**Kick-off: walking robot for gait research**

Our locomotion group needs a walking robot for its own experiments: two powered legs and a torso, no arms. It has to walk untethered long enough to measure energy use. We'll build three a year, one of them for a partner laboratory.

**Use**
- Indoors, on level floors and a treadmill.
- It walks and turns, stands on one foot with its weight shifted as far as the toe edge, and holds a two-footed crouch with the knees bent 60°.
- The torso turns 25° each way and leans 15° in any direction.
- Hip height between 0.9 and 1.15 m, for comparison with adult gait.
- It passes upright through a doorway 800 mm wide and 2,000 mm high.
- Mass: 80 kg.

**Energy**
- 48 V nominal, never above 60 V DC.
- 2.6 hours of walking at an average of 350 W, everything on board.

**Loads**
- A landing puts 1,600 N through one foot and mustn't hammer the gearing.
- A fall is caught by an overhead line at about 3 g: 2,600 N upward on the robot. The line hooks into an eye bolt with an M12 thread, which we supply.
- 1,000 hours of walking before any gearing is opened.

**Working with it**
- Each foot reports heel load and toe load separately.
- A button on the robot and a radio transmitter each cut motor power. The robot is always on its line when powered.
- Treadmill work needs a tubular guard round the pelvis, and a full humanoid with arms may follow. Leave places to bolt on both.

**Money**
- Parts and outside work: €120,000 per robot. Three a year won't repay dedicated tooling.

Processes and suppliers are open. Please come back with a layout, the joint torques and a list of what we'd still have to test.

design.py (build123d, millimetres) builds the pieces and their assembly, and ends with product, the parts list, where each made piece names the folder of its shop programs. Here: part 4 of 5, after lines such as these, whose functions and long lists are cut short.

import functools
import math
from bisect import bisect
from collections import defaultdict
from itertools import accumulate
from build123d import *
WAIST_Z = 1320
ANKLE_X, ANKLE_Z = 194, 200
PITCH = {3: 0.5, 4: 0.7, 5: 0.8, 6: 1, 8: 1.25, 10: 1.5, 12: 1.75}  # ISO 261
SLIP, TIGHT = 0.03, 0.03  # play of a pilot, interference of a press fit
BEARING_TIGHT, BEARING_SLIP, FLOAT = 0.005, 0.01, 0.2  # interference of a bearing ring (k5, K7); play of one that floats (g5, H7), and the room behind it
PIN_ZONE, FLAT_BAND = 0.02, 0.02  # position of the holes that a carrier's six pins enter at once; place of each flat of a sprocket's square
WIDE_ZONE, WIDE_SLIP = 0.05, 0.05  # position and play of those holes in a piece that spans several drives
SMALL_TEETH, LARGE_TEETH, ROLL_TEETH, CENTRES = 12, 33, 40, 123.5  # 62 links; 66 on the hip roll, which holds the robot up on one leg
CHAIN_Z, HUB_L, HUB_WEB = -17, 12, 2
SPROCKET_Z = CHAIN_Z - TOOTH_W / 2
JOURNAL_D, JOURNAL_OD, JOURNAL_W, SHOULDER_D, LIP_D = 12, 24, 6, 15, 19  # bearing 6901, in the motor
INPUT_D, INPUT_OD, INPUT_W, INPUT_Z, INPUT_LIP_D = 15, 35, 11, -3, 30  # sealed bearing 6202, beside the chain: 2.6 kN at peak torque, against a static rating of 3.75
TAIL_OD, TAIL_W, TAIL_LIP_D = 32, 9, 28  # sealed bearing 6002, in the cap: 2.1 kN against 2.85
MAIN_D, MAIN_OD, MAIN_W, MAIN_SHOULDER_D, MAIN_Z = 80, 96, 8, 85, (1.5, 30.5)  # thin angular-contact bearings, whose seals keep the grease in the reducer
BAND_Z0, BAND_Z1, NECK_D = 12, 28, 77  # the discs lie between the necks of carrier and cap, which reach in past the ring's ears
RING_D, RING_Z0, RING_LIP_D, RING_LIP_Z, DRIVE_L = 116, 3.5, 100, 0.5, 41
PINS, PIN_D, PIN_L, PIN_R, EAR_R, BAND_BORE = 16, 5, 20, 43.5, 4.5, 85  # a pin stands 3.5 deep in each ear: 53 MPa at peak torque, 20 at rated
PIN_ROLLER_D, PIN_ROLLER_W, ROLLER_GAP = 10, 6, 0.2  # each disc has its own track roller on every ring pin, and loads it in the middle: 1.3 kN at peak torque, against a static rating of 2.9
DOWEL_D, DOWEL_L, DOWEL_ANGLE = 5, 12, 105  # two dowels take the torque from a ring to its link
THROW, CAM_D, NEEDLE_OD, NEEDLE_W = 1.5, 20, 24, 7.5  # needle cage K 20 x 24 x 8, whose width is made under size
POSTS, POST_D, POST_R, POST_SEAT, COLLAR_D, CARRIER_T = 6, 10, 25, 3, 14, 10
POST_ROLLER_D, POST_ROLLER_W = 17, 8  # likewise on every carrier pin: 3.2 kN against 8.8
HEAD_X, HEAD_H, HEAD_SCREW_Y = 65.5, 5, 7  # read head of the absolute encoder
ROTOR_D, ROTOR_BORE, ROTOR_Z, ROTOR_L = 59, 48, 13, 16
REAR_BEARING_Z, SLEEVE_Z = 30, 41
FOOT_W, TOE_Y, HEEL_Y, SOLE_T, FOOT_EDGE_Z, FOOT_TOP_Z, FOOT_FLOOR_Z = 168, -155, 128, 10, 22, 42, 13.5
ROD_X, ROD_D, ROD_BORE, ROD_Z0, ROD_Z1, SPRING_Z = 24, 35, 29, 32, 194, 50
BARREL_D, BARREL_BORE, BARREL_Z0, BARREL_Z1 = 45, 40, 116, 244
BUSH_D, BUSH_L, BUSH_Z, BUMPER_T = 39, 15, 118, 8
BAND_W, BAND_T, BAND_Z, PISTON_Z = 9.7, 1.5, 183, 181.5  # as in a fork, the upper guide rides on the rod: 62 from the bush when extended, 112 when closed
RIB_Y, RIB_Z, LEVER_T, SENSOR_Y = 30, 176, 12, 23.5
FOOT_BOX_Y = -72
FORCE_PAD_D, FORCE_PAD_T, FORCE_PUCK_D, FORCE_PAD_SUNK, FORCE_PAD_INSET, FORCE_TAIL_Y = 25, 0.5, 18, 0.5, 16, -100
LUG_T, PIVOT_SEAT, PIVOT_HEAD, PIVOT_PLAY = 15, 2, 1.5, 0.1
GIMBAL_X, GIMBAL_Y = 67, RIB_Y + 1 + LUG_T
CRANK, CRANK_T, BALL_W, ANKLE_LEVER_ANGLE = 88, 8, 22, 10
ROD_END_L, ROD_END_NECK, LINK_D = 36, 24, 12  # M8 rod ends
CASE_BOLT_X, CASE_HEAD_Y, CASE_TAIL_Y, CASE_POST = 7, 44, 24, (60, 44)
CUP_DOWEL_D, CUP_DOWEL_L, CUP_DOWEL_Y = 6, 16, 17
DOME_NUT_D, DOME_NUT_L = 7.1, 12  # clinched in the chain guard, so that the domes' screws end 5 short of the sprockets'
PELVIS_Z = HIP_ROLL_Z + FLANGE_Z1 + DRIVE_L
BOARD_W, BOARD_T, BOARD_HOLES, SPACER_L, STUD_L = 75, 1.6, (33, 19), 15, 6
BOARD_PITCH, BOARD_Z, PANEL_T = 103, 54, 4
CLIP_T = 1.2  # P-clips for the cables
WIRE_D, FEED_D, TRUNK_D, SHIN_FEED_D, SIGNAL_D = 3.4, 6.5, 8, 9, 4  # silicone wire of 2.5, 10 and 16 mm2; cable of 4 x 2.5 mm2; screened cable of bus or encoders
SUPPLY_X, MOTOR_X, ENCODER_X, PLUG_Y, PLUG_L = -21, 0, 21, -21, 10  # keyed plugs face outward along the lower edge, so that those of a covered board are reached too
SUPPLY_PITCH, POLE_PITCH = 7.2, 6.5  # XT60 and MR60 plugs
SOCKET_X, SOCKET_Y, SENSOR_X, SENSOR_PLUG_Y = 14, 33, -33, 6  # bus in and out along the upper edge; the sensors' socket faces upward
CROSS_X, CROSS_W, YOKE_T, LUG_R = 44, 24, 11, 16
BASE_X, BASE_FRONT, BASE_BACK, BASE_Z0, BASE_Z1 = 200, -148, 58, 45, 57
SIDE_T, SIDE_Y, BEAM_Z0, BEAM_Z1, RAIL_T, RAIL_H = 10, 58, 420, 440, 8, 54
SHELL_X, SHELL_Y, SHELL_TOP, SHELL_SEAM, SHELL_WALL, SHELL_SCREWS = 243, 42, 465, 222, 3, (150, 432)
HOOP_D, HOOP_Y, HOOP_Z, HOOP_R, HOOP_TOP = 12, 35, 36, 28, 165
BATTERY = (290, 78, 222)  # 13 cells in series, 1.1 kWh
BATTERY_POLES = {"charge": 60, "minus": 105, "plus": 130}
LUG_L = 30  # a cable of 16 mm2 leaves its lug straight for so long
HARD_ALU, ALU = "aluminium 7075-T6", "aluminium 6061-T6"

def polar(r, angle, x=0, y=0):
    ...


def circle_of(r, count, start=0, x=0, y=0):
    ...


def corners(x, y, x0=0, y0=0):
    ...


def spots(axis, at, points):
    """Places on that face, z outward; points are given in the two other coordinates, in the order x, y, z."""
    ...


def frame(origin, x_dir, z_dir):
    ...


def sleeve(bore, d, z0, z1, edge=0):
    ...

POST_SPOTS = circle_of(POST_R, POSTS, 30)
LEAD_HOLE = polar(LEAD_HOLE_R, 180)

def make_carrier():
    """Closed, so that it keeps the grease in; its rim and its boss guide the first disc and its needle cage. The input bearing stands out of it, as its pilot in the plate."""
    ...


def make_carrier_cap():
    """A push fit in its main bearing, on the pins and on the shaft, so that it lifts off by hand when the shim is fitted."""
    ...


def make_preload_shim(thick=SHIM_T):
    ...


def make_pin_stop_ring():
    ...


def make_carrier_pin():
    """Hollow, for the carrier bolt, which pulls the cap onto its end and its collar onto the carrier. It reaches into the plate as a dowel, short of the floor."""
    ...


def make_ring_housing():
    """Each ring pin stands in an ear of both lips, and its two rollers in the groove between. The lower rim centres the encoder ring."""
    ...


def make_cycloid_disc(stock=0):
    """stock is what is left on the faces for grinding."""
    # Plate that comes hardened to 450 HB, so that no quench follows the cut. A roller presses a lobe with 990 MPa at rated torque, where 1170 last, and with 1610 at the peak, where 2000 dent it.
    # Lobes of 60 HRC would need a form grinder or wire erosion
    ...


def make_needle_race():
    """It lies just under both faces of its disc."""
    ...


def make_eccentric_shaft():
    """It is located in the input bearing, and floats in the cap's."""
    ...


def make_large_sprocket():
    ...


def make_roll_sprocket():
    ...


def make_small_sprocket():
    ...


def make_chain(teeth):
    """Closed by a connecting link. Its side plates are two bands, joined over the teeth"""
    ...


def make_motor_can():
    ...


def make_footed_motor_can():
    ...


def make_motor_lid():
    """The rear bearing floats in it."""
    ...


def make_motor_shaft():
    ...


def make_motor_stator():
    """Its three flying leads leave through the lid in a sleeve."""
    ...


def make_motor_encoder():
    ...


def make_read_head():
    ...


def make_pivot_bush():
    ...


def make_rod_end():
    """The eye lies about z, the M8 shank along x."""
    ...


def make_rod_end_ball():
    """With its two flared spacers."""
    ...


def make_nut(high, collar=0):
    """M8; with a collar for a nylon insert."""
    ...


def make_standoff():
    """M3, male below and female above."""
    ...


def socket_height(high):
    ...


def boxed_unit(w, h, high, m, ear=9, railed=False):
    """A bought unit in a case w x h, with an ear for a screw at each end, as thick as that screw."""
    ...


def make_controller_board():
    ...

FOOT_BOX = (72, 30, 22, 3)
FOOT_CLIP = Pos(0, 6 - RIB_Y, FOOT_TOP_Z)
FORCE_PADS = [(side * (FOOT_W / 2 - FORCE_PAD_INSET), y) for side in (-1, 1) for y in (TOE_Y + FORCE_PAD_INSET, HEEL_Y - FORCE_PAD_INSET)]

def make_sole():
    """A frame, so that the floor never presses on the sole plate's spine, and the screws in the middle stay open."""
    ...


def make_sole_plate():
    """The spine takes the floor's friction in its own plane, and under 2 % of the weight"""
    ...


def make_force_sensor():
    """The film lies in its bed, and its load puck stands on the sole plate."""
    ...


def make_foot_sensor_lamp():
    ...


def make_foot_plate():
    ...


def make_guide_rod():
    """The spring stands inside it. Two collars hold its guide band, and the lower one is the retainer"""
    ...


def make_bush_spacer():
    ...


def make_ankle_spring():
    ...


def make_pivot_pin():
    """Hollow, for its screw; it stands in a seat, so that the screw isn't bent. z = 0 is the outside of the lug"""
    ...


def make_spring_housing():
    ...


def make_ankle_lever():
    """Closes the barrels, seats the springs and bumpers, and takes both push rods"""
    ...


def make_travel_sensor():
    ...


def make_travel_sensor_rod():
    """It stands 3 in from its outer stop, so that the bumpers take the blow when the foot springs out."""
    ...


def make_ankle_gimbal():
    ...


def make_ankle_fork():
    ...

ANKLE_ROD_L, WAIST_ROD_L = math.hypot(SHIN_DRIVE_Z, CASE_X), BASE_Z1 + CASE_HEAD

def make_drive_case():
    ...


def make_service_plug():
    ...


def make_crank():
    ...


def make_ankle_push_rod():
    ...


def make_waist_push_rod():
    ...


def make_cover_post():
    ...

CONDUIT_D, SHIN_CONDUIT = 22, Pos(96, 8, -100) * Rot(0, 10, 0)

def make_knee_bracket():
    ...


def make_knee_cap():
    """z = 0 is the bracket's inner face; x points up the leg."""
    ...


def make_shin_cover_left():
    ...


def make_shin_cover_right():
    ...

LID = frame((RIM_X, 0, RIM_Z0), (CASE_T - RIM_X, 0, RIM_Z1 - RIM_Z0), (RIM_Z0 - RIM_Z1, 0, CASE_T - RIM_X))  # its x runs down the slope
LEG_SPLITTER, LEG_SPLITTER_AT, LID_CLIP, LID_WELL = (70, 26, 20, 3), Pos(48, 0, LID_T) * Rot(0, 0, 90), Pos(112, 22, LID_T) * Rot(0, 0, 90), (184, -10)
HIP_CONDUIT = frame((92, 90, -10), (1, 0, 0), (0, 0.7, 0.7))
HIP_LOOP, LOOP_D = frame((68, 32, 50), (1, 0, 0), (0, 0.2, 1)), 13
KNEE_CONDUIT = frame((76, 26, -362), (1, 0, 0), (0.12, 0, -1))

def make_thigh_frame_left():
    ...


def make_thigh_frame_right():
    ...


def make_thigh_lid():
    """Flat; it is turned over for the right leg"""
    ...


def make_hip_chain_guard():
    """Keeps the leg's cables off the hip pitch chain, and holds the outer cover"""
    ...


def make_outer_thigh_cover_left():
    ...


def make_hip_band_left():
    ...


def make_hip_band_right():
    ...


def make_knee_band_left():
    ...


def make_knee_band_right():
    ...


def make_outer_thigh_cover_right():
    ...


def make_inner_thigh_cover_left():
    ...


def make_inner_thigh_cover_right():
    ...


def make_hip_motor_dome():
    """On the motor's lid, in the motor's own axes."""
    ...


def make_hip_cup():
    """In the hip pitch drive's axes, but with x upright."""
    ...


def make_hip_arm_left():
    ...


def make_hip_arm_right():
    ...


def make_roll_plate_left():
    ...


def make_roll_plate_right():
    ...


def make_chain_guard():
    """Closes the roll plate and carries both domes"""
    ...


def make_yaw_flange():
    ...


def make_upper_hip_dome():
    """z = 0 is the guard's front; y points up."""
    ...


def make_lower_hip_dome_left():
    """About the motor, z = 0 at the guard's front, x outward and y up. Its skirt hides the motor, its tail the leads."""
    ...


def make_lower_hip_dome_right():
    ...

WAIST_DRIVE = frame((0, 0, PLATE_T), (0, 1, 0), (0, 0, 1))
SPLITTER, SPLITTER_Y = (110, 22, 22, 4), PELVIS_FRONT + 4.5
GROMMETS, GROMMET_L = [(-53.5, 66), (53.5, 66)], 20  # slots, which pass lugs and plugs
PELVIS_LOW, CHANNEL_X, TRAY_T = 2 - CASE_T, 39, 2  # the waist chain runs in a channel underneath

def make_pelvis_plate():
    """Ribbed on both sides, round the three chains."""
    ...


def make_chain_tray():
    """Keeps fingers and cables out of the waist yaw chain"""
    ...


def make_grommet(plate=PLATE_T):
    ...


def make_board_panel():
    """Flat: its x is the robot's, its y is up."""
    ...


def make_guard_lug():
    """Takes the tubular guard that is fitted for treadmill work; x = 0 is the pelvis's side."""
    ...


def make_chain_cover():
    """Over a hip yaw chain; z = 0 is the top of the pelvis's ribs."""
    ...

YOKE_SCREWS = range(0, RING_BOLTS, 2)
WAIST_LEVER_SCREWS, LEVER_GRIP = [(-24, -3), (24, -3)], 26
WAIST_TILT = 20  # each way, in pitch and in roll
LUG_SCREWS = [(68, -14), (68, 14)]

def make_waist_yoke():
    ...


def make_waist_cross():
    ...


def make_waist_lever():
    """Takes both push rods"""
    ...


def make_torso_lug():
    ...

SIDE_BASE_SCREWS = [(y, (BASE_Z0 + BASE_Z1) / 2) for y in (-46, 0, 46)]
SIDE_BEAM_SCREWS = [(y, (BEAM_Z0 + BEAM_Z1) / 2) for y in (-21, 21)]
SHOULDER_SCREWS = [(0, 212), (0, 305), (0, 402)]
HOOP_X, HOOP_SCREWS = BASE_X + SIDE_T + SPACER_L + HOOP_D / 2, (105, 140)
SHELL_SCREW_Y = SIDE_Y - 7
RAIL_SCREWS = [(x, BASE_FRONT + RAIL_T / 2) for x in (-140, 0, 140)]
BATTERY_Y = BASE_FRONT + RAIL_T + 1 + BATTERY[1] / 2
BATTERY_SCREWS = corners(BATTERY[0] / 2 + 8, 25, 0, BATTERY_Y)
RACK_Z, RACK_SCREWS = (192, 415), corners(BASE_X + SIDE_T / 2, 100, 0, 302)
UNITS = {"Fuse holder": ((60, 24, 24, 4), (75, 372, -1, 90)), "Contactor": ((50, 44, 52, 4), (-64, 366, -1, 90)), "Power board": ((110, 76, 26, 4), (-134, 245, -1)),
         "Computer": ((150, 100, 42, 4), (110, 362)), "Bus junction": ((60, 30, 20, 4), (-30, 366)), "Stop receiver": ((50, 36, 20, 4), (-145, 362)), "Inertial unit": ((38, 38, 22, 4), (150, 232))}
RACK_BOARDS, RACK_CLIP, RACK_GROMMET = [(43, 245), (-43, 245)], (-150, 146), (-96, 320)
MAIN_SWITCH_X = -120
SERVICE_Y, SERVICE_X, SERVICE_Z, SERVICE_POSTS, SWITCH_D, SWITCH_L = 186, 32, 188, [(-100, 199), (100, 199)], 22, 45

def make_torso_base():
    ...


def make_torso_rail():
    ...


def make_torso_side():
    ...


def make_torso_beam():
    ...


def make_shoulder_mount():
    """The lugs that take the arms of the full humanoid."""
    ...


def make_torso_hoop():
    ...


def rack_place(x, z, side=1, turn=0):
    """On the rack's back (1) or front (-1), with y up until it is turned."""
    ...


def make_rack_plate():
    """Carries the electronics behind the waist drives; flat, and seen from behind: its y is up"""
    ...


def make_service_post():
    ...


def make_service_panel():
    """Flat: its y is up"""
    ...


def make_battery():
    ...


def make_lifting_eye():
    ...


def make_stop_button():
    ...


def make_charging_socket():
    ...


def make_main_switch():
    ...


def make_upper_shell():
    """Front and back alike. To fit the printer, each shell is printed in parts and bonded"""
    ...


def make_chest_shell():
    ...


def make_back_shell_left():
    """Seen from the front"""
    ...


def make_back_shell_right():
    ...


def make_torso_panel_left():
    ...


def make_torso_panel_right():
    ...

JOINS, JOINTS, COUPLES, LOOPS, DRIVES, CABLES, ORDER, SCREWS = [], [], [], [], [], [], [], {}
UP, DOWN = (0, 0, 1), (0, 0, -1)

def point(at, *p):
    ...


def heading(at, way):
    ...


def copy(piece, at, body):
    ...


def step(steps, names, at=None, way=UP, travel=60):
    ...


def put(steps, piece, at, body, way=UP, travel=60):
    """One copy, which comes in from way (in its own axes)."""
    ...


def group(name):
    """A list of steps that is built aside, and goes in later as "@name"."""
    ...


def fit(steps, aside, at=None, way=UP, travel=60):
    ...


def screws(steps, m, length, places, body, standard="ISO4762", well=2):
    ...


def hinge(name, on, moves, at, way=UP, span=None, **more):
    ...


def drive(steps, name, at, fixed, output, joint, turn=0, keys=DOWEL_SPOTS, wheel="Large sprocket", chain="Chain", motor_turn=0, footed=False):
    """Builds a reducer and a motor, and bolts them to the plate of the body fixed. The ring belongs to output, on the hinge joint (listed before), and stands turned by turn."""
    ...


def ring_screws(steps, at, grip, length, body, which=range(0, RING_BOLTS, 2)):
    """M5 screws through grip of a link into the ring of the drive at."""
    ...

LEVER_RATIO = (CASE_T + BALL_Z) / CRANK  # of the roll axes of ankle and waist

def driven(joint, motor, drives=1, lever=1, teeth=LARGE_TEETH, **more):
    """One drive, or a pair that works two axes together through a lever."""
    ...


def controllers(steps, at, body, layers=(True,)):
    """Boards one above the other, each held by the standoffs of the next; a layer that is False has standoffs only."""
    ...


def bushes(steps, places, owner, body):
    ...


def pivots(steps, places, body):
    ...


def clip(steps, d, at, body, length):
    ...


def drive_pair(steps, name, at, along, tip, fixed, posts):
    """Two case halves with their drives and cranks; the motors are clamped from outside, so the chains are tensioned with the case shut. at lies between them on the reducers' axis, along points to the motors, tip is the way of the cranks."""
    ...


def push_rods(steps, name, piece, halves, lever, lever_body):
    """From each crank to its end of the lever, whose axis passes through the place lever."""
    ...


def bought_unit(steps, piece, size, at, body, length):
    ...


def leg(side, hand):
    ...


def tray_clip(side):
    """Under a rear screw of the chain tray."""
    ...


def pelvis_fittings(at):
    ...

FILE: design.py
def waist_and_torso(pelvis):
    at, waist_at = Pos(0, 0, WAIST_Z), pelvis * WAIST_DRIVE
    hinge("waist roll", "waist yoke", "waist cross", at, (0, 1, 0), (-WAIST_TILT, WAIST_TILT))
    hinge("waist pitch", "waist cross", "torso", at, (1, 0, 0), (-WAIST_TILT, WAIST_TILT))
    yoke, roll_pins = group("yoke with bushes"), [at * s for s in spots("-y", -GIMBAL_Y, [(0, 0)]) + spots("+y", GIMBAL_Y, [(0, 0)])]
    bushes(yoke["steps"], roll_pins, put(yoke["steps"], "Waist yoke", at, "waist yoke"), "waist yoke")
    fit(MAIN, yoke, at, UP, 10)
    ring_screws(MAIN, waist_at, YOKE_T, 20, "waist yoke", YOKE_SCREWS)
    put(MAIN, "Waist cross", at, "waist cross", UP, 35)
    pivots(MAIN, roll_pins, "waist cross")
    put(MAIN, "Waist lever", at, "waist yoke", (0, 1, 0), 15)
    screws(MAIN, 8, 40, [at * s for s in spots("+y", GIMBAL_Y + LEVER_GRIP, WAIST_LEVER_SCREWS)], "waist yoke")
    # Torso frame
    torso, drives, rack, turns = group("torso frame"), group("waist drives"), group("electronics rack"), [at, at * Rot(0, 0, 180)]
    steps, pitch_pins = torso["steps"], [t * spots("+x", CROSS_X + 1 + LUG_T, [(0, 0)])[0] for t in turns]
    put(steps, "Torso base", at, "torso")
    for k, (t, pin) in enumerate(zip(turns, pitch_pins)):
        lug = group(f"torso lug {k + 1} with bush")
        bushes(lug["steps"], [pin], put(lug["steps"], "Torso lug", t, "torso"), "torso")
        fit(steps, lug, at, DOWN, 10)
        screws(steps, 6, 16, [t * s for s in spots("+z", BASE_Z1 - 6, LUG_SCREWS)], "torso")
    halves = drive_pair(drives["steps"], "waist", at * Pos(0, 0, WAIST_ROD_L), UP, (0, 1, 0), "torso", False)
    driven("waist pitch", halves[1][3], 2, **{"with": "waist roll"})
    driven("waist roll", halves[-1][3], 2, LEVER_RATIO, **{"with": "waist pitch"})
    fit(steps, drives, at, UP, 10)
    screws(steps, 6, 16, [at * s for s in spots("-z", BASE_Z0 + 6, corners(CASE_BOLT_X, CASE_HEAD_Y))], "torso")
    put(steps, "Battery", at * Pos(0, BATTERY_Y, BASE_Z1), "torso", UP, 10)
    screws(steps, 5, 12, [at * s for s in spots("+z", BASE_Z1 + 4, BATTERY_SCREWS)], "torso")
    put(steps, "Torso rail", at, "torso", (0, -1, 0), 10)
    screws(steps, 4, 20, [at * s for s in spots("-z", BASE_Z0, RAIL_SCREWS)], "torso")
    for k, t in enumerate(turns):
        wall = group(f"torso side {k + 1} with shoulder")
        put(wall["steps"], "Torso side", t, "torso")
        put(wall["steps"], "Shoulder mount", t, "torso", (1, 0, 0), 10)
        screws(wall["steps"], 6, 20, [t * s for s in spots("-x", BASE_X, SHOULDER_SCREWS)], "torso")
        fit(steps, wall, t, (1, 0, 0), 10)
        screws(steps, 6, 20, [t * s for s in spots("+x", BASE_X + SIDE_T, SIDE_BASE_SCREWS)], "torso")
    put(steps, "Torso beam", at, "torso", UP, 25)
    screws(steps, 6, 20, [t * s for t in turns for s in spots("+x", BASE_X + SIDE_T, SIDE_BEAM_SCREWS)], "torso")
    put(steps, "Lifting eye", at * Pos(0, 0, BEAM_Z1), "torso", UP, 25)
    put(steps, "Main switch", at * Pos(MAIN_SWITCH_X, 0, BEAM_Z1), "torso", UP, 40)
    put(steps, "Switch nut", at * Pos(MAIN_SWITCH_X, 0, BEAM_Z1 - 7), "torso", DOWN, 35)
    hoop = [at * s for axis, side in (("+x", 1), ("-x", -1)) for s in spots(axis, side * (BASE_X + SIDE_T), [(HOOP_Y, z) for z in HOOP_SCREWS])]
    for place in hoop:
        put(steps, "Hoop spacer", place, "torso", UP, 5)
    put(steps, "Torso hoop", at * Pos(0, HOOP_Y), "torso", DOWN, 140)
    screws(steps, 3, 35, [place * Pos(0, 0, SPACER_L + HOOP_D) for place in hoop], "torso")
    plate = at * frame((0, SIDE_Y, 0), (-1, 0, 0), (0, 1, 0))
    put(rack["steps"], "Rack plate", plate, "torso")
    put(rack["steps"], "Rack grommet", at * rack_place(*RACK_GROMMET, -1, 90) * Pos(0, 0, -PANEL_T), "torso", UP, 10)
    for spot in SERVICE_POSTS:
        put(rack["steps"], "Service post", at * rack_place(*spot), "torso", UP, 10)
        screws(rack["steps"], 5, 12, [at * rack_place(*spot, -1)], "torso", "ISO7380")
    for piece, (size, spot) in UNITS.items():
        bought_unit(rack["steps"], piece, size, at * rack_place(*spot), "torso", 8)
    trunk_clip = clip(rack["steps"], 16, at * rack_place(*RACK_CLIP, -1), "torso", 6)
    boards = [controllers(rack["steps"], at * rack_place(*spot), "torso")[0] for spot in RACK_BOARDS]
    service, panel = group("service panel with switch and socket"), plate * Pos(0, 0, SERVICE_Y - SIDE_Y)
    put(service["steps"], "Service panel", panel, "torso")
    for piece, u in (("Stop button", SERVICE_X), ("Charging socket", -SERVICE_X)):
        put(service["steps"], piece, panel * Pos(u, SERVICE_Z, PANEL_T), "torso", UP, SWITCH_L + 5)
        put(service["steps"], "Panel nut", panel * Pos(u, SERVICE_Z, -5), "torso", DOWN, SWITCH_L)
    fit(rack["steps"], service, plate, UP, 50)
    screws(rack["steps"], 5, 12, [panel * Pos(*p, PANEL_T) for p in SERVICE_POSTS], "torso", "ISO7380")
    fit(steps, rack, plate, UP, 60)
    screws(steps, 4, 10, [plate * Pos(*p, PANEL_T) for p in RACK_SCREWS], "torso")
    fit(MAIN, torso, at, UP, 40)
    pivots(MAIN, pitch_pins, "waist cross")
    push_rods(MAIN, "waist", "Waist push rod", halves, at * Pos(0, CRANK, 0), "waist yoke")
    for t, lower in zip(turns, (["Chest shell"], ["Back shell left", "Back shell right"])):
        shell = group(lower[0].split()[0].lower() + " shell with panels")
        high = put(shell["steps"], "Upper shell", t, "torso")
        JOINS.extend([put(shell["steps"], piece, t, "torso", DOWN, 10), high, "glue"] for piece in lower)
        JOINS.extend([put(shell["steps"], f"Torso panel {hand}", t, "torso", (-side * 0.4, 1, 0), 8), high, "glue"] for side, hand in ((1, "left"), (-1, "right")))
        fit(MAIN, shell, t, (0, -1, 0), 130)
        screws(MAIN, 4, 12, [t * s for axis, side in (("+x", 1), ("-x", -1)) for s in spots(axis, side * (BASE_X + SIDE_T + 4), [(-SHELL_SCREW_Y, z) for z in SHELL_SCREWS])], "torso")
    return dict(at=at, waist_at=waist_at, halves=halves, boards=boards, clip=trunk_clip)


# Points along each cable, in the axes of the link that holds it there; those of a leg are given for the left one
WAYS = {
    "battery plus": [(135, -86, 346), (147, -40, 366), (151, 8, 372), (142, 36, 372)],
    "battery minus": [(94, -93, 348), (60, -72, 362), (0, -48, 362), (-70, -42, 360), (-112, -26, 362), (-124, 14, 361)],
    "charging": [(42, 118, 186), (74, 104, 178), (106, 88, 171), (122, 58, 170), (126, 22, 205), (112, -5, 285), (88, -45, 318), (66, -82, 318)],
    "fuse to switch": [(38, 42, 392), (-10, 4, 388), (-70, -10, 382), (-106, -4, 382), (-117, 0, 397)],
    "switch to power board": [(-125, 1, 394), (-142, 8, 378), (-176, 26, 346), (-183, 44, 312)],
    "computer supply": [(-170, 44, 320), (-170, 36, 395), (-135, 42, 434), (-40, 46, 442), (10, 58, 445), (38, 71, 440)],
    "receiver supply": [(-177, 45, 316), (-180, 48, 398), (-176, 53, 423), (-167, 68, 422), (-162, 72, 400)],
    "contactor coil": [(-27, 45, 384), (-16, 47, 402), (-28, 55, 424), (-70, 70, 429), (-128, 72, 422), (-146, 72, 397)],
    "stop line": [(-129, 72, 395), (-112, 72, 411), (-66, 72, 412), (-49, 72, 396)],
    "computer to junction": [(68, 84, 440), (30, 92, 440), (-6, 80, 416)],
    "junction to waist": [(-6, 82, 324), (24, 104, 304), (47, 94, 300)],
    "stop button": [(-34, 131, 188), (-54, 120, 200), (-86, 106, 232), (-140, 86, 296), (-150, 72, 326)],
    "waist A supply": [(-78, 82, 320), (-52, 103, 296), (-15, 108, 262), (27, 109, 215), (52, 99, 177)],
    "waist B supply": [(-100, 82, 314), (-88, 100, 280), (-42, 104, 242), (3, 106, 214), (9, 97, 185), (-8, 85, 176)],
    "waist bus link": [(21, 83, 300), (0, 85, 309), (-21, 82, 301)],
    "waist A motor": [(82, 14, 201), (79, 39, 182), (64, 59, 171), (48, 76, 173)],
    "waist B motor": [(-82, 12, 200), (-75, 32, 182), (-48, 58, 165), (-47, 76, 172)],
    "torso trunk": [(-150, 35, 107), (-151, 4, 86)],
    "trunk sleeve above": [(-152, -18, 61), (-138, -27, 23)],
    "trunk sleeve below": [(-101, -16, 135), (-70, 18, 114), (-54, 54, 84)],
    "pelvis trunk": [(-46, 58, -39), (-26, 36, -51), (-3, 0, -38)],
    "first bus": [(-69, 94, 303), (-108, 134, 288), (-150, 158, 200), (-178, 104, 112), (-180, 20, 98), (-173, -36, 60), (-162, -46, 10)],
    "first pelvis bus": [(-146, -74, 140), (-122, -104, 115)],
    "second bus": [(-52, 96, 322), (-88, 150, 296), (-126, 168, 200), (-132, 106, 108), (-128, 6, 104), (-146, -39, 64), (-144, -48, 31)],
    "second pelvis bus": [(-116, -66, 140), (-95, -87, 114)],
    "waist yaw motor": [(15, 83, 70), (41, 70, 62), (53, 65, 36)],
    "waist yaw motor below": [(43, 54, -38), (16, 8, -54), (11, -64, -60), (9, -98, -45), (6, -110, -20)],
    "waist yaw supply": [(-7, -100, -26), (-16, -109, -13)],
    "left hip roll supply": [(20, -104, -44), (30, -124, -80), (58, -126, -76), (78, -116, -35)],
    "right hip roll supply": [(-20, -104, -44), (-30, -124, -82), (-68, -128, -79), (-116, -117, -38)],
    "left hip yaw supply": [(51, -96, -31), (72, -99, -20)],
    "right hip yaw supply": [(-52, -100, -39), (-107, -101, -36)],
    "hip yaw motor": [(96, 86, -59), (70, 74, -64), (40, 50, -59), (26, 0, -56), (36, -60, -56), (71, -88, -48), (94, -94, -26)],
    "roll motor": [(-43, 40, -77), (-65, 41, -61), (-88, 17, -42)],
    "roll sleeve on the yoke": [(-91, -30, -45)],
    "roll sleeve": [(20, -73, -151), (18, -96, -129), (19, -109, -98)],
    "roll plug": [(45, -112, -63), (96, -111, -32)],
    "leg feed": [(29, 0, -31), (29, 66, -30)],
    "left leg feed": [(35, 157, -29), (54, 185, -10), (78, 186, 30)],
    "left conduit": [(111, 149, 67), (165, 133, 57), (237, 150, 9), (277, 177, -66), (283, 164, -116)],
    "right conduit": [(-50, 170, -90), (-110, 214, -92), (-200, 214, -98), (-272, 171, -109)],
    "right leg feed": [(-31, 151, -37)],
    "thigh feed": [(82, 26, -92), (82, 15, -140)],
    "left hip pitch supply": [(73, -11, -155), (55, -12, -138), (26, -15, -128), (-6, -19, -131)],
    "right hip pitch supply": [(74, -11, -154), (56, -8, -139), (22, 2, -131), (-7, 14, -133)],
    "left knee supply": [(75, -28, -153), (55, -30, -131), (12, -30, -122), (-24, -24, -129)],
    "right knee supply": [(75, -27, -152), (55, -24, -129), (6, -9, -123), (-24, 11, -131)],
    "leg bus": [(138, -88, 106), (168, -76, 62), (178, -40, -4), (173, -5, -57)],
    "hip loop": [(175, 34, -83), (184, 45, -33), (215, 49, -15), (257, 54, -33)],
    "thigh bus": [(89, 25, 28), (87, -3, -50), (65, -33, -111), (43, -36, -166), (28, -21, -227), (-1, -14, -251)],
    "thigh bus link": [(-27, 14, -242)],
    "hip pitch motor": [(-15, 72, -72), (-18, 65, -84), (-8, 48, -96), (-7, 30, -107), (-11, 13, -125)],
    "knee motor": [(-57, 0, -250), (-50, 11, -212), (-47, 34, -182), (-10, 52, -140), (-20, 30, -122)],
    "shin bus": [(-23, -20, -251), (7, -14, -243), (29, -7, -240), (53, -3, -249), (68, 5, -276), (73, 19, -325)],
    "shin feed": [(63, 21, -238)],
    "shin feed below": [(57, 24, -305), (70, 28, -330)],
    "knee conduit": [(86, 26, -421), (80, 15, -468)],
    "left shin feed": [(86, 7, -123), (76, -3, -138)],
    "right shin feed": [(86, 8, -124), (76, -3, -142)],
    "left ankle A supply": [(80, -16, -178), (66, -37, -236), (71, -67, -249)],
    "right ankle A supply": [(-75, -57, -181), (-38, -67, -164), (44, -78, -157), (61, -44, -185), (63, -45, -224), (64, -65, -245)],
    "left ankle B supply": [(79, -46, -166), (46, -90, -168), (-46, -77, -171), (-76, -67, -146), (-67, -68, -100)],
    "right ankle B supply": [(-81, -10, -168), (-77, -56, -161), (-74, -62, -133), (-67, -68, -110)],
    "left ankle bus": [(74, -4, -126), (78, -45, -126), (62, -72, -104)],
    "right ankle bus": [(-73, 3, -132), (-86, -11, -195), (-64, -69, -239)],
    "ankle bus link": [(59, -80, -145), (31, -87, -169), (-31, -87, -169), (-59, -82, -196)],
    "ankle A motor": [(76, -7, -220), (77, -28, -218), (70, -43, -217), (68, -62, -217)],
    "ankle B motor": [(-79, -11, -210), (-62, -44, -182), (-61, -55, -169), (-69, -67, -145)],
    "toe lead": [(92, -137, 14), (94, -135, 23), (84, -130, 31), (62, -120, 31), (40, -110, 29), (27, -102, 25)],
    "foot lead behind": [(2, 3, 46), (8, 28, 52), (10, 49, 70)],
    "foot loop": [(10, 62, 120), (12, 41, 157), (6, 32, 160)],
    "travel sensor": [(-3, 50, 142), (-2, 76, 148), (14, 84, 170), (33, 68, 196), (42, 62, 226), (45, 60, 262)],
    "shin sensor": [(61, 41, -305), (69, 4, -295), (62, -40, -294), (39, -74, -290), (9, -90, -275)],
}
RED, BLACK, BUS, GREY, SLEEVE = "red rubber", "black rubber", "#1f6fd0 plastic", "#8a8c90 plastic", "#f2ece6 plastic"
HARNESS = [(WIRE_D, BLACK, -3, 0), (WIRE_D, BLACK, 0, -1.8), (SIGNAL_D, GREY, 0, 2.2), (WIRE_D, BLACK, 3, 0)]  # three phases and the encoders


def pair(d):
    return [(d, RED, -d / 2, 0), (d, BLACK, d / 2, 0)]


def marks(body, at, points, side=1, way=(0, 0, 0)):
    """Points of a cable on a body, and its direction there where that is fixed; side -1 takes them over to the right leg."""
    along = Vector(point(at, side * way[0], *way[1:])) - at.position
    return [(body, Vector(point(at, side * x, y, z)), along) for x, y, z in points]


def back(part):
    return [(body, p, -way) for body, p, way in part[::-1]]


def cable(d, finish, *parts):
    """Runs smoothly through the points of its parts. The first and the last part are both listed from the cable's end inward."""
    bodies, points, fixed = zip(*[mark for part in (*parts[:-1], back(parts[-1])) for mark in part])
    steps = [(b - a).normalized() for a, b in zip(points, points[1:])]
    ways = [(own if own.length > 0.1 else a + b).normalized() for own, a, b in zip(fixed, steps[:1] + steps, steps + steps[-1:])]
    CABLES.append({"d": d, "finish": finish, "through": [[body, [round(c, 2) for c in p], [round(c, 3) for c in way]] for body, p, way in zip(bodies, points, ways)]})


def tied(wires, before, way, after):
    """The points of wires (d, finish, u, v) that lie u and v off the middle of a way, and twist evenly from their places before it to those after it."""
    middle = lambda row: sum(row, Vector()) / len(row)
    points, across, frames = [middle(before), *[p for _, p, _ in way], middle(after)], before[-1] - before[0], []
    for a, b, c in zip(points, points[1:], points[2:]):
        along = ((b - a).normalized() + (c - b).normalized()).normalized()
        frames.append((across := (across - along * across.dot(along)).normalized(), along.cross(across)))
    twist = math.degrees(math.atan2(*[(after[-1] - after[0]).dot(axis) for axis in frames[-1][::-1]]))
    turns = [polar(1, twist * (k + 1) / (len(way) + 1)) for k in range(len(way))]
    return [[(body, p + x * (u * c - v * s) + y * (u * s + v * c), own) for (body, p, own), (x, y), (c, s) in zip(way, frames, turns)] for _, _, u, v in wires]


def leads(wires, *parts):
    """Wires that are tied together. Parts that give each wire its own points take turns with the ways between them."""
    runs = [list(own) for own in parts[0]]
    for way, gate in zip(parts[1::2], [*parts[2:-1:2], [back(own) for own in parts[-1]]]):
        for run, common, own in zip(runs, tied(wires, [run[-1][1] for run in runs], way, [own[0][1] for own in gate]), gate):
            run += common + own
    for (d, finish, *_), run in zip(wires, runs):
        cable(d, finish, run[:-1], back(run[-1:]))


def power_plug(body, board, x, high=4):
    return marks(body, board, [(x, -BOARD_W / 2 - reach, BOARD_T + high) for reach in (0, PLUG_L)], way=(0, -1, 0))


def supply_plug(body, board):
    return [power_plug(body, board, SUPPLY_X + pole * SUPPLY_PITCH / 2) for pole in (-1, 1)]


def bus_plug(body, board, which):
    return marks(body, board, [(which * SOCKET_X, SOCKET_Y + 2, BOARD_T + 2.5)], way=(0, 1, 0))


def unit_plug(body, at, size, end, x=0, side=1, base=Location()):
    """At the socket x along one end of a bought unit, which stands at the place at in the axes base."""
    return marks(body, base, [point(at, x, end * (size[1] / 2 + 4), socket_height(size[2]))], side, heading(at, (0, end, 0)))


def unit_poles(body, at, size, end, x, d, *more):
    return [unit_plug(body, at, size, end, x + pole * (d / 2 + 1), *more) for pole in (-1, 1)]


def clipped(body, at, d, way):
    """Through the clip at, in the direction that is nearest to way."""
    sense = math.copysign(1, Plane(at).y_dir.dot(Vector(way)))
    return marks(body, at, [(0, sense * y, d / 2 + CLIP_T + 0.2) for y in (-6, 6)], way=(0, sense, 0))


def slotted(pelvis, slot, wires):
    """Down through a grommet, side by side."""
    return [marks("pelvis", pelvis, [(slot[0], slot[1] + (k - (len(wires) - 1) / 2) * (wire[0] + 0.6), z) for z in (12, -6)], way=DOWN) for k, wire in enumerate(wires)]


def drive_cables(body, at, board, *parts, motor_turn=0):
    """The read head is wired to the motor's encoder module. Its cable and the three phases run from there to the controller."""
    motor = at * Pos(CENTRES, 0) * Rot(0, 0, motor_turn)
    cable(2, GREY, marks(body, at, [(HEAD_X + 5, 0, 2)], way=(1, 0, 3)), marks(body, at, [(HEAD_X + 6, y, z) for y, z in ((2, 16), (5, 37))], way=UP),
          marks(body, at, [(79, 6, 44.4)], way=(1, 0.2, 0)), marks(body, at, [(CENTRES - 6, 9, DRIVE_L - 0.5)]))
    starts = [marks(body, motor, [(*polar(2, a, *LEAD_HOLE), SLEEVE_Z)], way=UP) for a in (60, 180, 300)]
    starts.insert(2, marks(body, motor, [(-15, 0, DRIVE_L - 0.2)], way=(-1, 0, 1)))
    ends = [power_plug(*board, MOTOR_X + pole * POLE_PITCH) for pole in (-1, 0, 1)]
    ends.insert(2, power_plug(*board, ENCODER_X, 2.5))
    leads(HARNESS, starts, *parts, ends)


def rack_unit(at, name, end):
    return "torso", at * rack_place(*UNITS[name][1]), UNITS[name][0], end


def lug(end):
    """A heavy cable's end, with its straight run."""
    (body, p, way), = end
    return end + [(body, p + way * LUG_L, way)]

def torso_cables(at, halves, boards, **_):
    way, plug = lambda name: marks("torso", at, WAYS[name]), lambda name, end, x=0: unit_plug(*rack_unit(at, name, end), x)
    pole = lambda name: marks("torso", at, [(BATTERY_POLES[name], BATTERY_Y, BASE_Z1 + BATTERY[2] + 10)], way=UP)
    switch = lambda x: marks("torso", at, [(MAIN_SWITCH_X + x, 0, BEAM_Z1 - 34)], way=DOWN)
    service = lambda side: marks("torso", at, [(side * SERVICE_X, SERVICE_Y + PANEL_T - SWITCH_L, SERVICE_Z)], way=(0, -1, 0))
    a, b = boards
    cable(TRUNK_D, RED, lug(pole("plus")), way("battery plus"), lug(plug("Fuse holder", -1)))
    cable(TRUNK_D, RED, lug(plug("Fuse holder", 1)), lug(plug("Contactor", -1)))
    cable(TRUNK_D, RED, lug(plug("Contactor", 1)), lug(plug("Power board", 1, -26)))
    cable(TRUNK_D, BLACK, lug(pole("minus")), way("battery minus"), lug(plug("Power board", 1, 10)))
    cable(FEED_D, BLACK, service(1), way("charging"), pole("charge"))
    cable(3, RED, plug("Fuse holder", 1, 20), way("fuse to switch"), switch(3))
    cable(3, RED, switch(-3), way("switch to power board"), plug("Power board", 1, -49))
    cable(SIGNAL_D, BLACK, plug("Power board", 1, -36), way("computer supply"), plug("Computer", 1, 60))
    cable(3, BLACK, plug("Power board", 1, -43), way("receiver supply"), plug("Stop receiver", 1, 17))
    cable(3, GREY, service(-1), way("stop button"), plug("Stop receiver", -1, 5))
    cable(3, GREY, plug("Contactor", -1, 17), way("contactor coil"), plug("Stop receiver", 1, 1))
    cable(3, GREY, plug("Stop receiver", 1, -15), way("stop line"), plug("Bus junction", 1, 18))
    cable(3, GREY, plug("Inertial unit", 1), plug("Computer", -1, -52))
    cable(SIGNAL_D, BUS, plug("Computer", 1, 30), way("computer to junction"), plug("Bus junction", 1, -18))
    cable(SIGNAL_D, BUS, plug("Bus junction", -1, -18), way("junction to waist"), bus_plug("torso", a, -1))
    cable(SIGNAL_D, BUS, bus_plug("torso", a, 1), way("waist bus link"), bus_plug("torso", b, -1))
    for side, board, name in ((1, a, "A"), (-1, b, "B")):
        x, z = RACK_GROMMET[0] + side * 6, RACK_GROMMET[1]
        through = [marks("torso", at, [(x + k * (WIRE_D / 2 + 0.3), y, z) for y in (SIDE_Y + 2, SIDE_Y + PANEL_T + 3)], way=(0, 1, 0)) for k in (-1, 1)]
        leads(pair(WIRE_D), unit_poles(*rack_unit(at, "Power board", 1), 39 + side * 7, WIRE_D), marks("torso", at, [(x, SIDE_Y - 13, z - 15)], way=UP), through, way(f"waist {name} supply"), supply_plug("torso", board))
        drive_cables("torso", halves[side][0], ("torso", board), way(f"waist {name} motor"))


def splitter_poles(pelvis, end, x, d):
    return unit_poles("pelvis", pelvis * spots("-z", PELVIS_LOW, [(0, SPLITTER_Y)])[0], SPLITTER, end, x, d)


def pelvis_cables(pelvis, boards, trunk):
    way, high = lambda name: marks("pelvis", pelvis, WAYS[name]), lambda name: marks("torso", trunk["at"], WAYS[name])
    right, (middle,), left = boards
    sleeved = high("trunk sleeve above") + way("trunk sleeve below")
    leads(pair(TRUNK_D), [lug(end) for end in unit_poles(*rack_unit(trunk["at"], "Power board", -1), -16, TRUNK_D)], clipped("torso", trunk["clip"], 2 * TRUNK_D, DOWN) + high("torso trunk") + sleeved,
          slotted(pelvis, GROMMETS[0], pair(TRUNK_D)), way("pelvis trunk"), splitter_poles(pelvis, -1, 0, TRUNK_D))
    cable(20, SLEEVE, sleeved)
    cable(SIGNAL_D, BUS, bus_plug("torso", trunk["boards"][1], 1), high("first bus"), way("first pelvis bus"), bus_plug("pelvis", right[1], -1))
    cable(SIGNAL_D, BLACK, unit_plug(*rack_unit(trunk["at"], "Bus junction", -1), 15), high("second bus"), way("second pelvis bus"), bus_plug("pelvis", right[0], 1))
    for side, a, b in ((-1, right[1], middle), (1, middle, left[1])):
        cable(SIGNAL_D, BUS, bus_plug("pelvis", a, 1), marks("pelvis", middle, [(side * BOARD_PITCH / 2 + u, 52, 0) for u in (-18, 18)], way=(1, 0, 0)), bus_plug("pelvis", b, -1))
    cable(SIGNAL_D, BUS, bus_plug("pelvis", left[1], 1), marks("pelvis", left[0], [(0, 51, 12)]), bus_plug("pelvis", left[0], -1))
    leads(pair(WIRE_D), splitter_poles(pelvis, 1, 0, WIRE_D), way("waist yaw supply"), supply_plug("pelvis", middle))
    drive_cables("pelvis", trunk["waist_at"], ("pelvis", middle), way("waist yaw motor"), slotted(pelvis, GROMMETS[1], HARNESS), way("waist yaw motor below"))


def leg_cables(pelvis, boards, side, hand, hip, top, knee, ankle, yaw_at, roll_at, hip_at, knee_at, halves, shin_boards, thigh_boards, clips):
    yoke, thigh, shin, housing, foot = [f"{hand} {n}" for n in ("hip yoke", "thigh", "shin", "spring housing", "foot")]
    floor = ankle * Pos(0, 0, -ANKLE_Z)
    frames = {"pelvis": pelvis, yoke: hip, thigh: top, shin: knee, housing: floor, foot: floor}
    way = lambda body, name, side=side: marks(body, frames[body], WAYS[name], side)
    through = lambda body, at, *reach: marks(body, frames[body], [point(at, 0, 0, z) for z in reach], side, heading(at, (0, 0, math.copysign(1, reach[1] - reach[0]))))
    # Hip
    for board, name, x in ((boards[1], "roll", 20), (boards[0], "yaw", 40)):
        leads(pair(WIRE_D), splitter_poles(pelvis, 1, side * x, WIRE_D), way("pelvis", f"{hand} hip {name} supply", 1), supply_plug("pelvis", board))
    drive_cables("pelvis", yaw_at, ("pelvis", boards[0]), way("pelvis", "hip yaw motor"))
    sleeved = way(yoke, "roll sleeve on the yoke") + way("pelvis", "roll sleeve")
    drive_cables(yoke, roll_at, ("pelvis", boards[1]), way(yoke, "roll motor") + sleeved + way("pelvis", "roll plug"))
    cable(18, SLEEVE, sleeved)
    # Thigh
    lower, upper = thigh_boards
    poles = lambda end, x, d: unit_poles(thigh, LID * LEG_SPLITTER_AT, LEG_SPLITTER, end, x, d, side, top)
    sleeved = way("pelvis", f"{hand} conduit", 1) + through(thigh, HIP_CONDUIT, 30, 5)
    leads(pair(FEED_D), splitter_poles(pelvis, -1, side * 29, FEED_D), way("pelvis", "leg feed") + clipped("pelvis", pelvis * tray_clip(side), 2 * FEED_D, (0, 1, 0)) + way("pelvis", f"{hand} leg feed", 1)
          + sleeved + clipped(thigh, clips[13], 2 * FEED_D, DOWN) + way(thigh, "thigh feed"), poles(1, 14, FEED_D))
    cable(CONDUIT_D, SLEEVE, sleeved)
    for board, name, x in ((lower, "hip pitch", -10), (upper, "knee", -25)):
        leads(pair(WIRE_D), poles(1, x, WIRE_D), way(thigh, f"{hand} {name} supply"), supply_plug(thigh, board))
    sleeved = way("pelvis", "hip loop") + through(thigh, HIP_LOOP, 20, 0)
    cable(SIGNAL_D, BUS, bus_plug("pelvis", boards[0], side), way("pelvis", "leg bus"), sleeved, way(thigh, "thigh bus"), bus_plug(thigh, lower, -side))
    cable(LOOP_D, SLEEVE, sleeved)
    cable(2.5, BUS, bus_plug(thigh, lower, side), way(thigh, "thigh bus link"), bus_plug(thigh, upper, side))
    drive_cables(thigh, hip_at, (thigh, lower), way(thigh, "hip pitch motor"))
    drive_cables(thigh, knee_at, (thigh, upper), way(thigh, "knee motor"), motor_turn=180)
    # Shin; its boards stand alike in both legs
    b, a = shin_boards
    sleeved = through(thigh, KNEE_CONDUIT, -10, 20) + way(thigh, "knee conduit") + through(shin, SHIN_CONDUIT, 12, -3)
    beside = lambda dy: [(body, p + Plane(top).y_dir * dy, own) for body, p, own in sleeved]
    body, parting, free = (feed := way(shin, f"{hand} shin feed"))[-1]
    cable(SHIN_FEED_D, BLACK, unit_plug(thigh, LID * LEG_SPLITTER_AT, LEG_SPLITTER, -1, 20, side, top), way(thigh, "shin feed"), clipped(thigh, clips[9], SHIN_FEED_D, DOWN), way(thigh, "shin feed below"), beside(2), back(feed))
    cable(SIGNAL_D, BUS, bus_plug(thigh, upper, -side), way(thigh, "shin bus"), beside(-5), way(shin, f"{hand} ankle bus", 1), bus_plug(shin, b if side > 0 else a, -1))
    cable(CONDUIT_D, SLEEVE, sleeved)
    cable(SIGNAL_D, BUS, bus_plug(shin, b, 1), way(shin, "ankle bus link", 1), bus_plug(shin, a, 1))
    for half, board, name in ((1, a, "A"), (-1, b, "B")):
        cores = [[(body, parting + Vector(pole, 0, -half) * WIRE_D / 2, free)] for pole in (-1, 1)]
        leads(pair(WIRE_D), cores, way(shin, f"{hand} ankle {name} supply", 1), supply_plug(shin, board))
        drive_cables(shin, halves[half][0], (shin, board), way(shin, f"ankle {name} motor", 1))
    # Foot; the flat tails lie in their beds, and the amplifier's lead runs on through the travel sensor's plug
    box = foot, floor * Pos(0, FOOT_BOX_Y, FOOT_FLOOR_Z), FOOT_BOX
    for x, y in FORCE_PADS:
        out, on, z = math.copysign(1, x), math.copysign(1, FORCE_TAIL_Y - y), SOLE_T + FORCE_PAD_SUNK * (0.75 if y > 0 else 0.25)
        bed = [(x, y + on * FORCE_PAD_D / 2, z), *[(x, FORCE_TAIL_Y - on * v, z) for v in (6, 3)], *[(u, FORCE_TAIL_Y, z) for u in (x - out * 3, x - out * 6, out * 8, out * 4)], (out * 2.5, FORCE_TAIL_Y - on * 2, FOOT_FLOOR_Z + 2)]
        if out == side and y < 0:  # the outer toe's lead goes round the edge
            cable(2.5, BLACK, marks(foot, floor, [(out * FOOT_W / 2, y, SOLE_T)], way=(out, 0, 0)), way(foot, "toe lead"), unit_plug(*box, -1, out * 24))
        else:
            cable(0.2, GREY, marks(foot, floor, bed), unit_plug(*box, -1, out * (6 - 2 * on)))
    cable(3, BLACK, unit_plug(*box, 1), marks(foot, floor, [(0, -42, 34)], way=(0, 1, 3)), clipped(foot, floor * FOOT_CLIP, 3, (0, 1, 0)), way(foot, "foot lead behind", 1), way(housing, "foot loop", 1), marks(housing, floor, [(4, SENSOR_Y + 5, 160)]))
    cable(3, BLACK, marks(housing, floor, [(0, SENSOR_Y + 6.5, 146)]), way(housing, "travel sensor", 1), way(shin, "shin sensor", 1), marks(shin, a, [(SENSOR_X, SENSOR_PLUG_Y, BOARD_T + 4)], way=UP))


def walk():
    def limb(hand, hip, knee, ankle, spring, roll=0, yaw=0):
        return {f"{hand} hip pitch": hip, f"{hand} knee": knee, f"{hand} ankle pitch": ankle, f"{hand} spring": spring, f"{hand} hip roll": roll, f"{hand} ankle roll": -roll, f"{hand} hip yaw": yaw}

    def waist(yaw, roll, pitch):
        return {"waist yaw": yaw, "waist roll": roll, "waist pitch": pitch}

    moves = [(limb("left", 14, 28, 14, 12) | limb("right", 14, 28, 14, 12) | waist(0, 0, 4), 0.6)]
    for swing, stance, side in 2 * [("left", "right", 1), ("right", "left", -1)]:
        moves.append((limb(swing, 40, 66, 24, 0, 3, 4) | limb(stance, 11, 22, 11, 26, -3) | waist(0, -5 * side, 6), 0.6))
        moves.append((limb(swing, 26, 20, -6, 10, 0, -3) | limb(stance, -5, 22, 24, 10, 0, 3) | waist(12 * side, 0, 3), 0.6))
    return moves + [(limb("left", 0, 0, 0, 0) | limb("right", 0, 0, 0, 0) | waist(0, 0, 0), 0.7)]


def made(name, material, finish, **more):
    return {"folder": name.lower().replace(" ", "_"), "material": material, "finish": finish} | more


def bought(name, material, finish, grams=None, **more):
    return {"bought": name, "material": material, "finish": finish} | ({"grams": grams} if grams else {}) | more


def thread(male, d, start, end, pitch=None):
    return {"male": male, "d": d, "pitch": pitch or PITCH[d], "from": list(start), "to": list(end)}


def pin_holes(z, d, middle, at=Location(), zone=PIN_ZONE):
    """Tolerances of the six holes for a carrier's pins, and of the bearing seat (z, d) among them."""
    holes = [(p, z, d) for p in POST_SPOTS] + [((0, 0), *middle)]
    return [{"at": point(at, *p, high), "d": round(size, 3), "position": zone} for p, high, size in holes]


def plate_holes(*drives):
    zone, slip = (WIDE_ZONE, WIDE_SLIP) if len(drives) > 1 else (PIN_ZONE, SLIP)
    return [hole for at in drives for hole in pin_holes(-POST_SEAT / 2, POST_D + slip, (INPUT_Z / 2, INPUT_OD + SLIP), at, zone)]


def flats(across):
    return [{"at": point(Location(), *p, SPROCKET_Z + HUB_L / 2), "place": FLAT_BAND} for p in circle_of(across / 2, 4)]


BLUE, WHITE = "#1a1f78 paint", "#f0ece4 paint"

if __name__ == "__main__":
    MAIN, SPRINGS, STOPS, pelvis = [], [], [], Pos(0, 0, PELVIS_Z)
    put(MAIN, "Pelvis plate", pelvis, "pelvis")
    step(MAIN, [copy("Grommet", pelvis * Pos(*p), "pelvis") for p in GROMMETS], pelvis, UP, 30)
    hinge("waist yaw", "pelvis", "waist yoke", pelvis * WAIST_DRIVE * Pos(0, 0, BAND_Z0), UP, (-30, 30))
    driven("waist yaw", drive(MAIN, "waist yaw", pelvis * WAIST_DRIVE, "pelvis", "waist yoke", "waist yaw"))
    legs = [leg(1, "left"), leg(-1, "right")]
    trunk = waist_and_torso(pelvis)
    pelvis_boards = pelvis_fittings(pelvis)
    torso_cables(**trunk)
    pelvis_cables(pelvis, pelvis_boards, trunk)
    for limb in legs:
        leg_cables(pelvis, pelvis_boards[1 + limb["side"]], **limb)
    kinds = {name: (make(), made(name, HARD_ALU, "aluminium")) for name, make in {
        "Carrier": make_carrier, "Carrier cap": make_carrier_cap, "Ring housing": make_ring_housing, "Motor shaft": make_motor_shaft, "Pelvis plate": make_pelvis_plate, "Yaw flange": make_yaw_flange,
        "Roll plate left": make_roll_plate_left, "Roll plate right": make_roll_plate_right, "Hip arm left": make_hip_arm_left, "Hip arm right": make_hip_arm_right, "Hip cup": make_hip_cup,
        "Thigh frame left": make_thigh_frame_left, "Thigh frame right": make_thigh_frame_right, "Knee bracket": make_knee_bracket, "Drive case": make_drive_case, "Crank": make_crank,
        "Ankle push rod": make_ankle_push_rod, "Waist push rod": make_waist_push_rod, "Ankle fork": make_ankle_fork, "Ankle gimbal": make_ankle_gimbal, "Spring housing": make_spring_housing,
        "Ankle lever": make_ankle_lever, "Waist yoke": make_waist_yoke, "Waist cross": make_waist_cross, "Waist lever": make_waist_lever, "Torso beam": make_torso_beam}.items()}
    kinds |= {name: (make(), made(name, ALU, "aluminium")) for name, make in {
        "Motor can": make_motor_can, "Footed motor can": make_footed_motor_can, "Motor lid": make_motor_lid, "Foot plate": make_foot_plate, "Cover post": make_cover_post, "Guard lug": make_guard_lug, "Torso side": make_torso_side,
        "Chain tray": make_chain_tray, "Shoulder mount": make_shoulder_mount, "Chain guard": make_chain_guard, "Hip chain guard": make_hip_chain_guard, "Thigh lid": make_thigh_lid, "Board panel": make_board_panel, "Rack plate": make_rack_plate,
        "Service post": make_service_post, "Service panel": make_service_panel}.items()}
    kinds |= {name: (make(), made(name, "PA12", BLUE)) for name, make in {
        "Upper hip dome": make_upper_hip_dome, "Lower hip dome left": make_lower_hip_dome_left, "Lower hip dome right": make_lower_hip_dome_right, "Hip motor dome": make_hip_motor_dome,
        "Outer thigh cover left": make_outer_thigh_cover_left, "Outer thigh cover right": make_outer_thigh_cover_right, "Inner thigh cover left": make_inner_thigh_cover_left,
        "Inner thigh cover right": make_inner_thigh_cover_right, "Knee cap": make_knee_cap, "Shin cover left": make_shin_cover_left, "Shin cover right": make_shin_cover_right,
        "Torso panel left": make_torso_panel_left, "Torso panel right": make_torso_panel_right, "Hip band left": make_hip_band_left, "Hip band right": make_hip_band_right,
        "Knee band left": make_knee_band_left, "Knee band right": make_knee_band_right}.items()}
    kinds |= {name: (make(), made(name, "PA12", WHITE)) for name, make in {
        "Upper shell": make_upper_shell, "Chest shell": make_chest_shell, "Back shell left": make_back_shell_left, "Back shell right": make_back_shell_right, "Chain cover": make_chain_cover}.items()}
    kinds |= {name: (shape, made(name, *words)) for name, shape, *words in [
        ("Carrier pin", make_carrier_pin(), "bearing steel 100Cr6", "steel"),
        ("Cycloid disc", make_cycloid_disc(), "wear steel 450 HB", "steel"),
        ("Needle race", make_needle_race(), "bearing steel 100Cr6", "steel"),
        ("Eccentric shaft", make_eccentric_shaft(), "case-hardening steel 16MnCr5", "steel"),
        ("Large sprocket", make_large_sprocket(), "alloy steel 42CrMo4", "blackened steel"),
        ("Roll sprocket", make_roll_sprocket(), "alloy steel 42CrMo4", "blackened steel"),
        ("Small sprocket", make_small_sprocket(), "alloy steel 42CrMo4", "blackened steel"),
        ("Preload shim", make_preload_shim(), "spring steel", "steel"),
        ("Pin stop ring", make_pin_stop_ring(), "spring steel", "steel"),
        ("Pivot pin", make_pivot_pin(), "alloy steel 42CrMo4", "blackened steel"),
        ("Guide rod", make_guide_rod(), HARD_ALU, "#b8902c anodised aluminium"),
        ("Bush spacer", make_bush_spacer(), ALU, "aluminium"),
        ("Ankle spring", make_ankle_spring(), "spring steel", "blackened steel"),
        ("Sole", make_sole(), "rubber NR", "black rubber"),
        ("Sole plate", make_sole_plate(), ALU, "black anodised aluminium"),
        ("Torso lug", make_torso_lug(), HARD_ALU, "#85828a anodised aluminium"),
        ("Torso base", make_torso_base(), HARD_ALU, "#b82030 anodised aluminium"),
        ("Torso rail", make_torso_rail(), ALU, "#b82030 anodised aluminium"),
        ("Torso hoop", make_torso_hoop(), "aluminium 6061-T4", "aluminium"),
        ("Controller board", make_controller_board(), "FR4", "#7fb0d8 plastic")]}
    main, motor = "sealed thin-section angular contact ball bearing 80 x 96 x 8", "frameless brushless motor 94 x 16, 48 V, 2.3 Nm rated, 7.2 Nm peak, 3700 rpm"
    eye, sensor = "rod end M8 with high-misalignment spacers", "linear potentiometer, 50 mm measuring stroke with 3 mm of overtravel at each end"
    amplifier = "amplifier for four force sensors, with outputs for heel and toe and a green lamp, 5 V"
    kinds |= {
        "Main bearing inner ring": (sleeve(MAIN_D, MAIN_D + 7, 0, MAIN_W, 0.3), bought(main, "steel", "steel", 50)),
        "Main bearing outer ring": (sleeve(MAIN_D + 7.2, MAIN_OD, 0, MAIN_W, 0.3), bought(main, "steel", "steel", 60)),
        "Shaft bearing inner ring": (sleeve(JOURNAL_D, 15.8, 0, JOURNAL_W, 0.3), {"bought": "BEARING 6901"}),
        "Shaft bearing outer ring": (sleeve(16, JOURNAL_OD, 0, JOURNAL_W, 0.3), {"bought": "BEARING 6901"}),
        "Needle cage": (sleeve(CAM_D, NEEDLE_OD, 0, NEEDLE_W, 0.3), bought("needle roller and cage bearing K 20 x 24 x 8", "steel", "steel", 5)),
        "Input bearing inner ring": (sleeve(INPUT_D, 21.4, 0, INPUT_W, 0.3), {"bought": "BEARING 6202"}),
        "Input bearing outer ring": (sleeve(21.6, INPUT_OD, 0, INPUT_W, 0.3), {"bought": "BEARING 6202"}),
        "Tail bearing inner ring": (sleeve(INPUT_D, 20.4, 0, TAIL_W, 0.3), {"bought": "BEARING 6002"}),
        "Tail bearing outer ring": (sleeve(20.6, TAIL_OD, 0, TAIL_W, 0.3), {"bought": "BEARING 6002"}),
        "Ring pin": (sleeve(0, PIN_D, -PIN_L / 2, PIN_L / 2, 0.3), bought("hardened and ground dowel pin ISO 8734 5 x 20", "steel", "steel", 3)),
        "Ring roller": (sleeve(PIN_D + BEARING_SLIP, PIN_ROLLER_D, 0, PIN_ROLLER_W), bought("full-complement needle track roller 5 x 10 x 6, 2.9 kN static", "steel", "steel", 2.4)),
        "Carrier roller": (sleeve(POST_D + BEARING_SLIP, POST_ROLLER_D, 0, POST_ROLLER_W), bought("full-complement needle track roller 10 x 17 x 8, 8.8 kN static", "steel", "steel", 8)),
        "Service plug": (make_service_plug(), bought("rubber blanking plug for a 20 mm hole", "rubber NBR", "black rubber", 2)),
        "Dome standoff": (sleeve(4, DOME_NUT_D, 0, DOME_NUT_L), {"bought": f"STANDOFF M4x{DOME_NUT_L}"}),
        "Ring dowel": (sleeve(0, DOWEL_D, 0, DOWEL_L, 0.5), {"bought": "ISO2338 5x12"}),
        "Case dowel": (sleeve(0, DOWEL_D, 0, DOWEL_L, 0.5), {"bought": "ISO2338 5x12"}),
        "Flange dowel": (sleeve(0, CUP_DOWEL_D, 0, CUP_DOWEL_L, 0.6), {"bought": "ISO2338 6x16"}),
        "Cup dowel": (sleeve(0, CUP_DOWEL_D, 0, CUP_DOWEL_L, 0.6), {"bought": "ISO2338 6x16"}),
        "Chain": (make_chain(LARGE_TEETH), bought("roller chain ANSI 25, 62 links", "steel", "blackened steel", 55)),
        "Roll chain": (make_chain(ROLL_TEETH), bought("roller chain ANSI 25, 66 links", "steel", "blackened steel", 59)),
        "Motor stator": (make_motor_stator(), bought(motor, "steel", "copper", 440)),
        "Motor rotor": (sleeve(ROTOR_BORE, ROTOR_D, ROTOR_Z, ROTOR_Z + ROTOR_L, 0.3), bought(motor, "steel", "steel", 110)),
        "Encoder magnet": (sleeve(0, 6, 0, 2.5), {"bought": "MAGNET 6x2.5"}),  # magnetised across
        "Motor encoder": (make_motor_encoder(), bought("incremental magnetic encoder module, 5 V", "plastic", "black plastic", 6)),
        "Encoder ring": (sleeve(RING_LIP_D, 114, RING_Z0 - 1.2, RING_Z0), bought("magnetic scale ring 114 x 100", "steel", "blackened steel", 18)),
        "Encoder read head": (make_read_head(), bought("read head of an absolute ring encoder in a metal case, 5 V", "aluminium", "black anodised aluminium", 7, threads=[thread(False, 3, (HEAD_X, y, 0), (HEAD_X, y, HEAD_H)) for y in (-HEAD_SCREW_Y, HEAD_SCREW_Y)])),
        "Pivot bush": (make_pivot_bush(), bought("flanged sintered bronze bush ISO 2795 14 x 18 x 14", "bronze", "bronze", 12)),
        "Rod end": (make_rod_end(), bought(eye, "steel", "steel", 26, threads=[thread(True, 8, (16, 0, 0), (ROD_END_L, 0, 0))])),
        "Rod end ball": (make_rod_end_ball(), bought(eye, "steel", "chrome", 16)),
        "Lock nut": (make_nut(4), {"bought": "ISO4035 M8"}),
        "Crank nut": (make_nut(6.8, 2.4), {"bought": "ISO7040 M8"}),
        "Slide bush": (sleeve(ROD_D + 0.03, BUSH_D + 0.03, 0, BUSH_L, 0.3), bought("PTFE-lined bronze bush 35 x 39 x 15", "bronze", "bronze", 27)),
        "Guide band": (sleeve(BARREL_BORE - 0.04 - 2 * BAND_T, BARREL_BORE - 0.04, 0, BAND_W), bought("guide strip of bronze-filled PTFE 9.7 x 1.5, cut for a 40 bore", "plastic", "bronze", 5, flexible=True)),
        "Force sensor": (make_force_sensor(), bought("thin-film force sensor 25 mm, 1000 N, with load puck and flat tail", "plastic", "black plastic", 1)),
        "Bumper": (sleeve(ROD_D + 0.2, BARREL_BORE - 0.15, 0, BUMPER_T), bought("polyurethane tube 40 x 35, 90 Shore A, cut to 8", "rubber", "black rubber", 2)),
        "Travel sensor": (make_travel_sensor(), bought(sensor, "aluminium", "aluminium", 22, threads=[thread(True, 6, (0, 0, RIB_Z), (0, 0, RIB_Z + 7))])),
        "Travel sensor rod": (make_travel_sensor_rod(), bought(sensor, "steel", "steel", 14, threads=[thread(True, 4, (0, 0, FOOT_TOP_Z), (0, 0, FOOT_TOP_Z - 7))])),
        "Foot sensor box": (boxed_unit(*FOOT_BOX), bought(amplifier, "plastic", "black plastic", 50)),
        "Foot sensor lamp": (make_foot_sensor_lamp(), bought(amplifier, "plastic", "#20d060 plastic", 0.2)),
        "Splitter": (boxed_unit(*SPLITTER), bought("fused distribution block 58 V 150 A, with two bolt-down fuses of 80 A and five blade fuses of 30 A", "plastic", "black plastic", 150)),
        "Leg splitter": (boxed_unit(*LEG_SPLITTER), bought("fused distribution block 58 V 100 A, with four blade fuses of 30 A", "plastic", "black plastic", 60)),
        "Grommet": (make_grommet(), bought("oval rubber grommet for a slot of 13 x 33", "rubber", "black rubber", 2)),
        "Rack grommet": (make_grommet(PANEL_T), bought("oval rubber grommet for a slot of 13 x 33 in a 4 mm plate", "rubber", "black rubber", 2)),
        "Hoop spacer": (sleeve(3.2, 6, 0, SPACER_L), bought("aluminium spacer 3.2 x 6 x 15", "aluminium", "aluminium", 0.8)),
        "Standoff": (make_standoff(), bought("hexagon standoff M3 x 15, male and female", "aluminium", "aluminium", 1, threads=[thread(True, 3, (0, 0, 0), (0, 0, -STUD_L)), thread(False, 3, (0, 0, SPACER_L), (0, 0, SPACER_L - STUD_L - 1))])),
        "Battery": (make_battery(), bought("lithium battery pack in a hard case, 13S 48 V 23 Ah, 140 A continuous and 250 A for 10 s, with protection circuit, thermistor and a charging port fused at 20 A", "plastic", "black plastic", 9500)),
        "Lifting eye": (make_lifting_eye(), bought("lifting eye bolt DIN 580 M12", "steel", "zinc steel", 180, threads=[thread(True, 12, (0, 0, 0), (0, 0, -20))])),
        "Stop button": (make_stop_button(), bought("emergency stop switch, 22 mm, with a latching 40 mm mushroom head", "plastic", "red plastic", 45, threads=[thread(True, SWITCH_D, (0, 0, 0), (0, 0, -14), 1)])),
        "Charging socket": (make_charging_socket(), bought("keyed panel socket, 22 mm, 60 V 20 A, with shrouded contacts", "plastic", "black plastic", 25, threads=[thread(True, SWITCH_D, (0, 0, 0), (0, 0, -14), 1)])),
        "Panel nut": (sleeve(SWITCH_D, 29, 0, 5, 0.3), bought("panel nut M22 x 1", "plastic", "black plastic", 2, threads=[thread(False, SWITCH_D, (0, 0, 0), (0, 0, 5), 1)])),
        "Main switch": (make_main_switch(), bought("rotary panel switch 60 V 5 A, 16 mm", "plastic", "black plastic", 20, threads=[thread(True, 16, (0, 0, 0), (0, 0, -34), 1)])),
